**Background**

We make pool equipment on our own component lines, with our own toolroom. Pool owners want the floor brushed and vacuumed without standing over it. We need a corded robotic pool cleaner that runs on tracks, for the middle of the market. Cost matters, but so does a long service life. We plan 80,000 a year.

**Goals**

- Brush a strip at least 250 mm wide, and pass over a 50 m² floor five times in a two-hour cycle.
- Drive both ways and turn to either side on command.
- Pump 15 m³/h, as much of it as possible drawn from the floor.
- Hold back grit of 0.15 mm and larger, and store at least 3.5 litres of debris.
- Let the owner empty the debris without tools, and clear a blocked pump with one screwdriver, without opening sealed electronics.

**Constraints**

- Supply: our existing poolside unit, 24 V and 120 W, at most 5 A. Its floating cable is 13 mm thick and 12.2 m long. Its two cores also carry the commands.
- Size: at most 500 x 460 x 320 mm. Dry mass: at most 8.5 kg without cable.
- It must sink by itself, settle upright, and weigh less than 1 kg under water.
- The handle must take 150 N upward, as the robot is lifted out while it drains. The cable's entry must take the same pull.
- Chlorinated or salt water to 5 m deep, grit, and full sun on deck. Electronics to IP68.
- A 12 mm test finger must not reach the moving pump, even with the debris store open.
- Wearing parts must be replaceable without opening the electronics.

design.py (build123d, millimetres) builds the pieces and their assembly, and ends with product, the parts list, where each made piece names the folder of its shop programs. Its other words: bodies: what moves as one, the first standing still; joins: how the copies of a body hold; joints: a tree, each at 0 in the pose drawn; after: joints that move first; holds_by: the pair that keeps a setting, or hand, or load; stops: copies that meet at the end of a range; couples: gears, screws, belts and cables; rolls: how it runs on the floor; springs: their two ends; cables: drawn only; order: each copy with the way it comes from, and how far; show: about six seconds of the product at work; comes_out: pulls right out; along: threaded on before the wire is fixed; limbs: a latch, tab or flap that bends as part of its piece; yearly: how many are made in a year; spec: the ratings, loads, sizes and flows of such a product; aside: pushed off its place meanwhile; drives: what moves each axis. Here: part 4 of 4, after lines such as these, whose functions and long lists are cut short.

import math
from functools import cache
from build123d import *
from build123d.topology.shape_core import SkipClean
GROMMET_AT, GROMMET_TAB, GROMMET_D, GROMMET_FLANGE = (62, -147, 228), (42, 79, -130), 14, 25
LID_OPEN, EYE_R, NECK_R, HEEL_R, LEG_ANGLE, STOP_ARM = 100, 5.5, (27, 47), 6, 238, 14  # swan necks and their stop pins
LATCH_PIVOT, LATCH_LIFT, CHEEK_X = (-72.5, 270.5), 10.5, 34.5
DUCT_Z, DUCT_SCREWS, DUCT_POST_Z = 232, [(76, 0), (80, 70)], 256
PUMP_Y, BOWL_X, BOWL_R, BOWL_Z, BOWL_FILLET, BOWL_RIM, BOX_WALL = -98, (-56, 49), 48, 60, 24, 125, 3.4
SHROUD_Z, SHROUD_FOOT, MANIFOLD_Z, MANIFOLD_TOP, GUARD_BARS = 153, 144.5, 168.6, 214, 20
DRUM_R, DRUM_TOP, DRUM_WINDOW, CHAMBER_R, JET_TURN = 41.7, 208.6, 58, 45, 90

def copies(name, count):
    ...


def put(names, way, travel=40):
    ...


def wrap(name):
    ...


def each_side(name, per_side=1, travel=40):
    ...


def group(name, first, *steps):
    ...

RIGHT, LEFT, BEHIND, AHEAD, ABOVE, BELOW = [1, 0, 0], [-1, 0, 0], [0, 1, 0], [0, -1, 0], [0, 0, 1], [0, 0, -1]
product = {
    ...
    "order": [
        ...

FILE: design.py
        group("right holder", "Brush holder-1", put("Brush bushing-1", LEFT)), group("left holder", "Brush holder-2", put("Brush bushing-2", RIGHT)),
        group("front brush", "Brush core-1", wrap("Brush skin-1"), put("Idle adapter-1", RIGHT), put("Driven adapter-1", LEFT), put("@right holder", RIGHT), put("@left holder", LEFT)),
        put("@front brush", BELOW, 80), put(copies("Holder screw", 4), BELOW, 70), put("Brush pinion-1", LEFT), put("Brush pinion screw-1", LEFT),
        group("rear roller", "Brush core-2", wrap("Brush skin-2"), *each_side("Rear adapter")),
        put("@rear roller", BEHIND, 80), *each_side("Rear bushing", travel=50), *each_side("Rear wheel"), *each_side("Rear wheel screw"),
        *each_side("Front bushing", travel=50), *each_side("Front wheel", travel=50), *each_side("Wheel disc"), *each_side("Front wheel screw"),
        *each_side("Track", travel=50), *each_side("Side panel", travel=60),
        group("shell", "Shell-1", put("Light window-1", BEHIND)),
        put("@shell", ABOVE, 180), *each_side("Shell screw", 3, 70),
        # from here on it is also the way of the owner's service: cable, impeller and servo are reached under the handle cover
        {"put": ["Grommet-1"], "path": [[0, 32, 0], [0, 0, 60]]}, put("Impeller-1", ABOVE, 130), put("Impeller screw-1", ABOVE, 120),
        group("diverter", "Manifold-1", put(["Servo-1", "Servo output-1"], ABOVE), put("Servo cap-1", ABOVE), put("Diverter-1", BELOW), put("Diverter screw-1", BELOW)),
        put("@diverter", ABOVE, 110), put(copies("Manifold screw", 4), ABOVE, 120), put("Servo plug-1", ABOVE, 120), put("Top float-1", ABOVE, 60),
        group("handle", "Handle cover-1", put("Hood-1", BELOW, 80), put(copies("Hood screw", 4), BELOW, 60)),
        {"put": ["@handle"], "path": [[0, 3.6, 0.45], [0, 0, 80]]}, put(copies("Cover screw", 2), ABOVE, 70),
        group("door", "Basket door-1", put("Inlet flap-1", ABOVE)),
        *[group(f"{size} filter {k}", f"{size} mesh-{k}", put(f"{size} panel-{k}", ABOVE, 160)) for size in ("Long", "Short") for k in (1, 2)],  # not put on, but moulded over the mesh
        group("basket", "Basket frame-1", put("@Long filter 1", BEHIND), put("@Long filter 2", AHEAD), put("@Short filter 1", RIGHT), put("@Short filter 2", LEFT),
              put("Bail-1", ABOVE), put("Bail pin-1", BEHIND), put("Bail pin-2", AHEAD), put("@door", BELOW, 50), *each_side("Door pin")),
        put("@basket", ABOVE, 270),
        group("lid", "Lid-1", put("Lid grille-1", BELOW, 100), put(copies("Grille screw", 4), BELOW, 100), put("Latch-1", AHEAD), *each_side("Latch pin", travel=130),
              put("Latch spring-1", BELOW), put("Lid duct-1", BELOW, 110), put(copies("Duct screw", 4), BELOW, 80)),
        {**put("@lid", ABOVE, 140), "aside": {"Latch-1": [0, -1.6, 0]}},  # the latch tips on its pins as its hooks ride over the keepers
        *each_side("Hinge pin", travel=140), *each_side("Stop pin", travel=140), put("Right trim-1", RIGHT, 220), put("Left trim-1", LEFT, 220),
        put(["Cable swivel-1", "Supply plug-1"], ABOVE),  # they come with the cable, as do grommet and power plug; the swivel's halves turn without end, but are drawn as one
    ],
    "show": [
        {"move": {"drive": 1080, "impeller": 3600}, "seconds": 2, "steady": True},
        {"move": {"diverter": JET_TURN, "drive": 540, "impeller": 5400}, "seconds": 1},
        {"move": {"diverter": 0, "latch": LATCH_LIFT}, "seconds": 0.4},
        {"move": {"lid": LID_OPEN}, "seconds": 1},
        {"move": {"bail": 90}, "seconds": 0.5},
        {"move": {"basket": 240}, "seconds": 1.1},
    ],
    "spec": {
        "grams": 7500,  # dry; under water it weighs about 0.65 kg, and its centre of buoyancy lies 7 above its centre of mass
        "volts": 24, "watts": 120, "ip": 68,  # only the motor unit is IP68; the hull floods
        "loads": [
            {"on": "Handle cover-1", "newtons": 150, "way": ABOVE, "at": [0, -163, 284]},  # lifted out while it drains
            {"on": "Grommet-1", "newtons": 150, "way": ABOVE, "at": list(GROMMET_AT)},  # drawn to the edge by its cable
        ],
        # The covers have no gaskets, but shut on lands: a third or more of the pump's 15 m3/h comes in by their seams and openings, and the rest through the basket.
        "flows": [{"of": "water", "in": [18, PUMP_Y, SHROUD_Z + 1], "out": out, "open": {"diverter": turn}, "bore": 10}
                  for out, turn in (([0, 150, DUCT_Z + 22], 0), ([140, PUMP_Y + 30, 195], -JET_TURN), ([-140, PUMP_Y + 30, 195], JET_TURN))],
    },
}
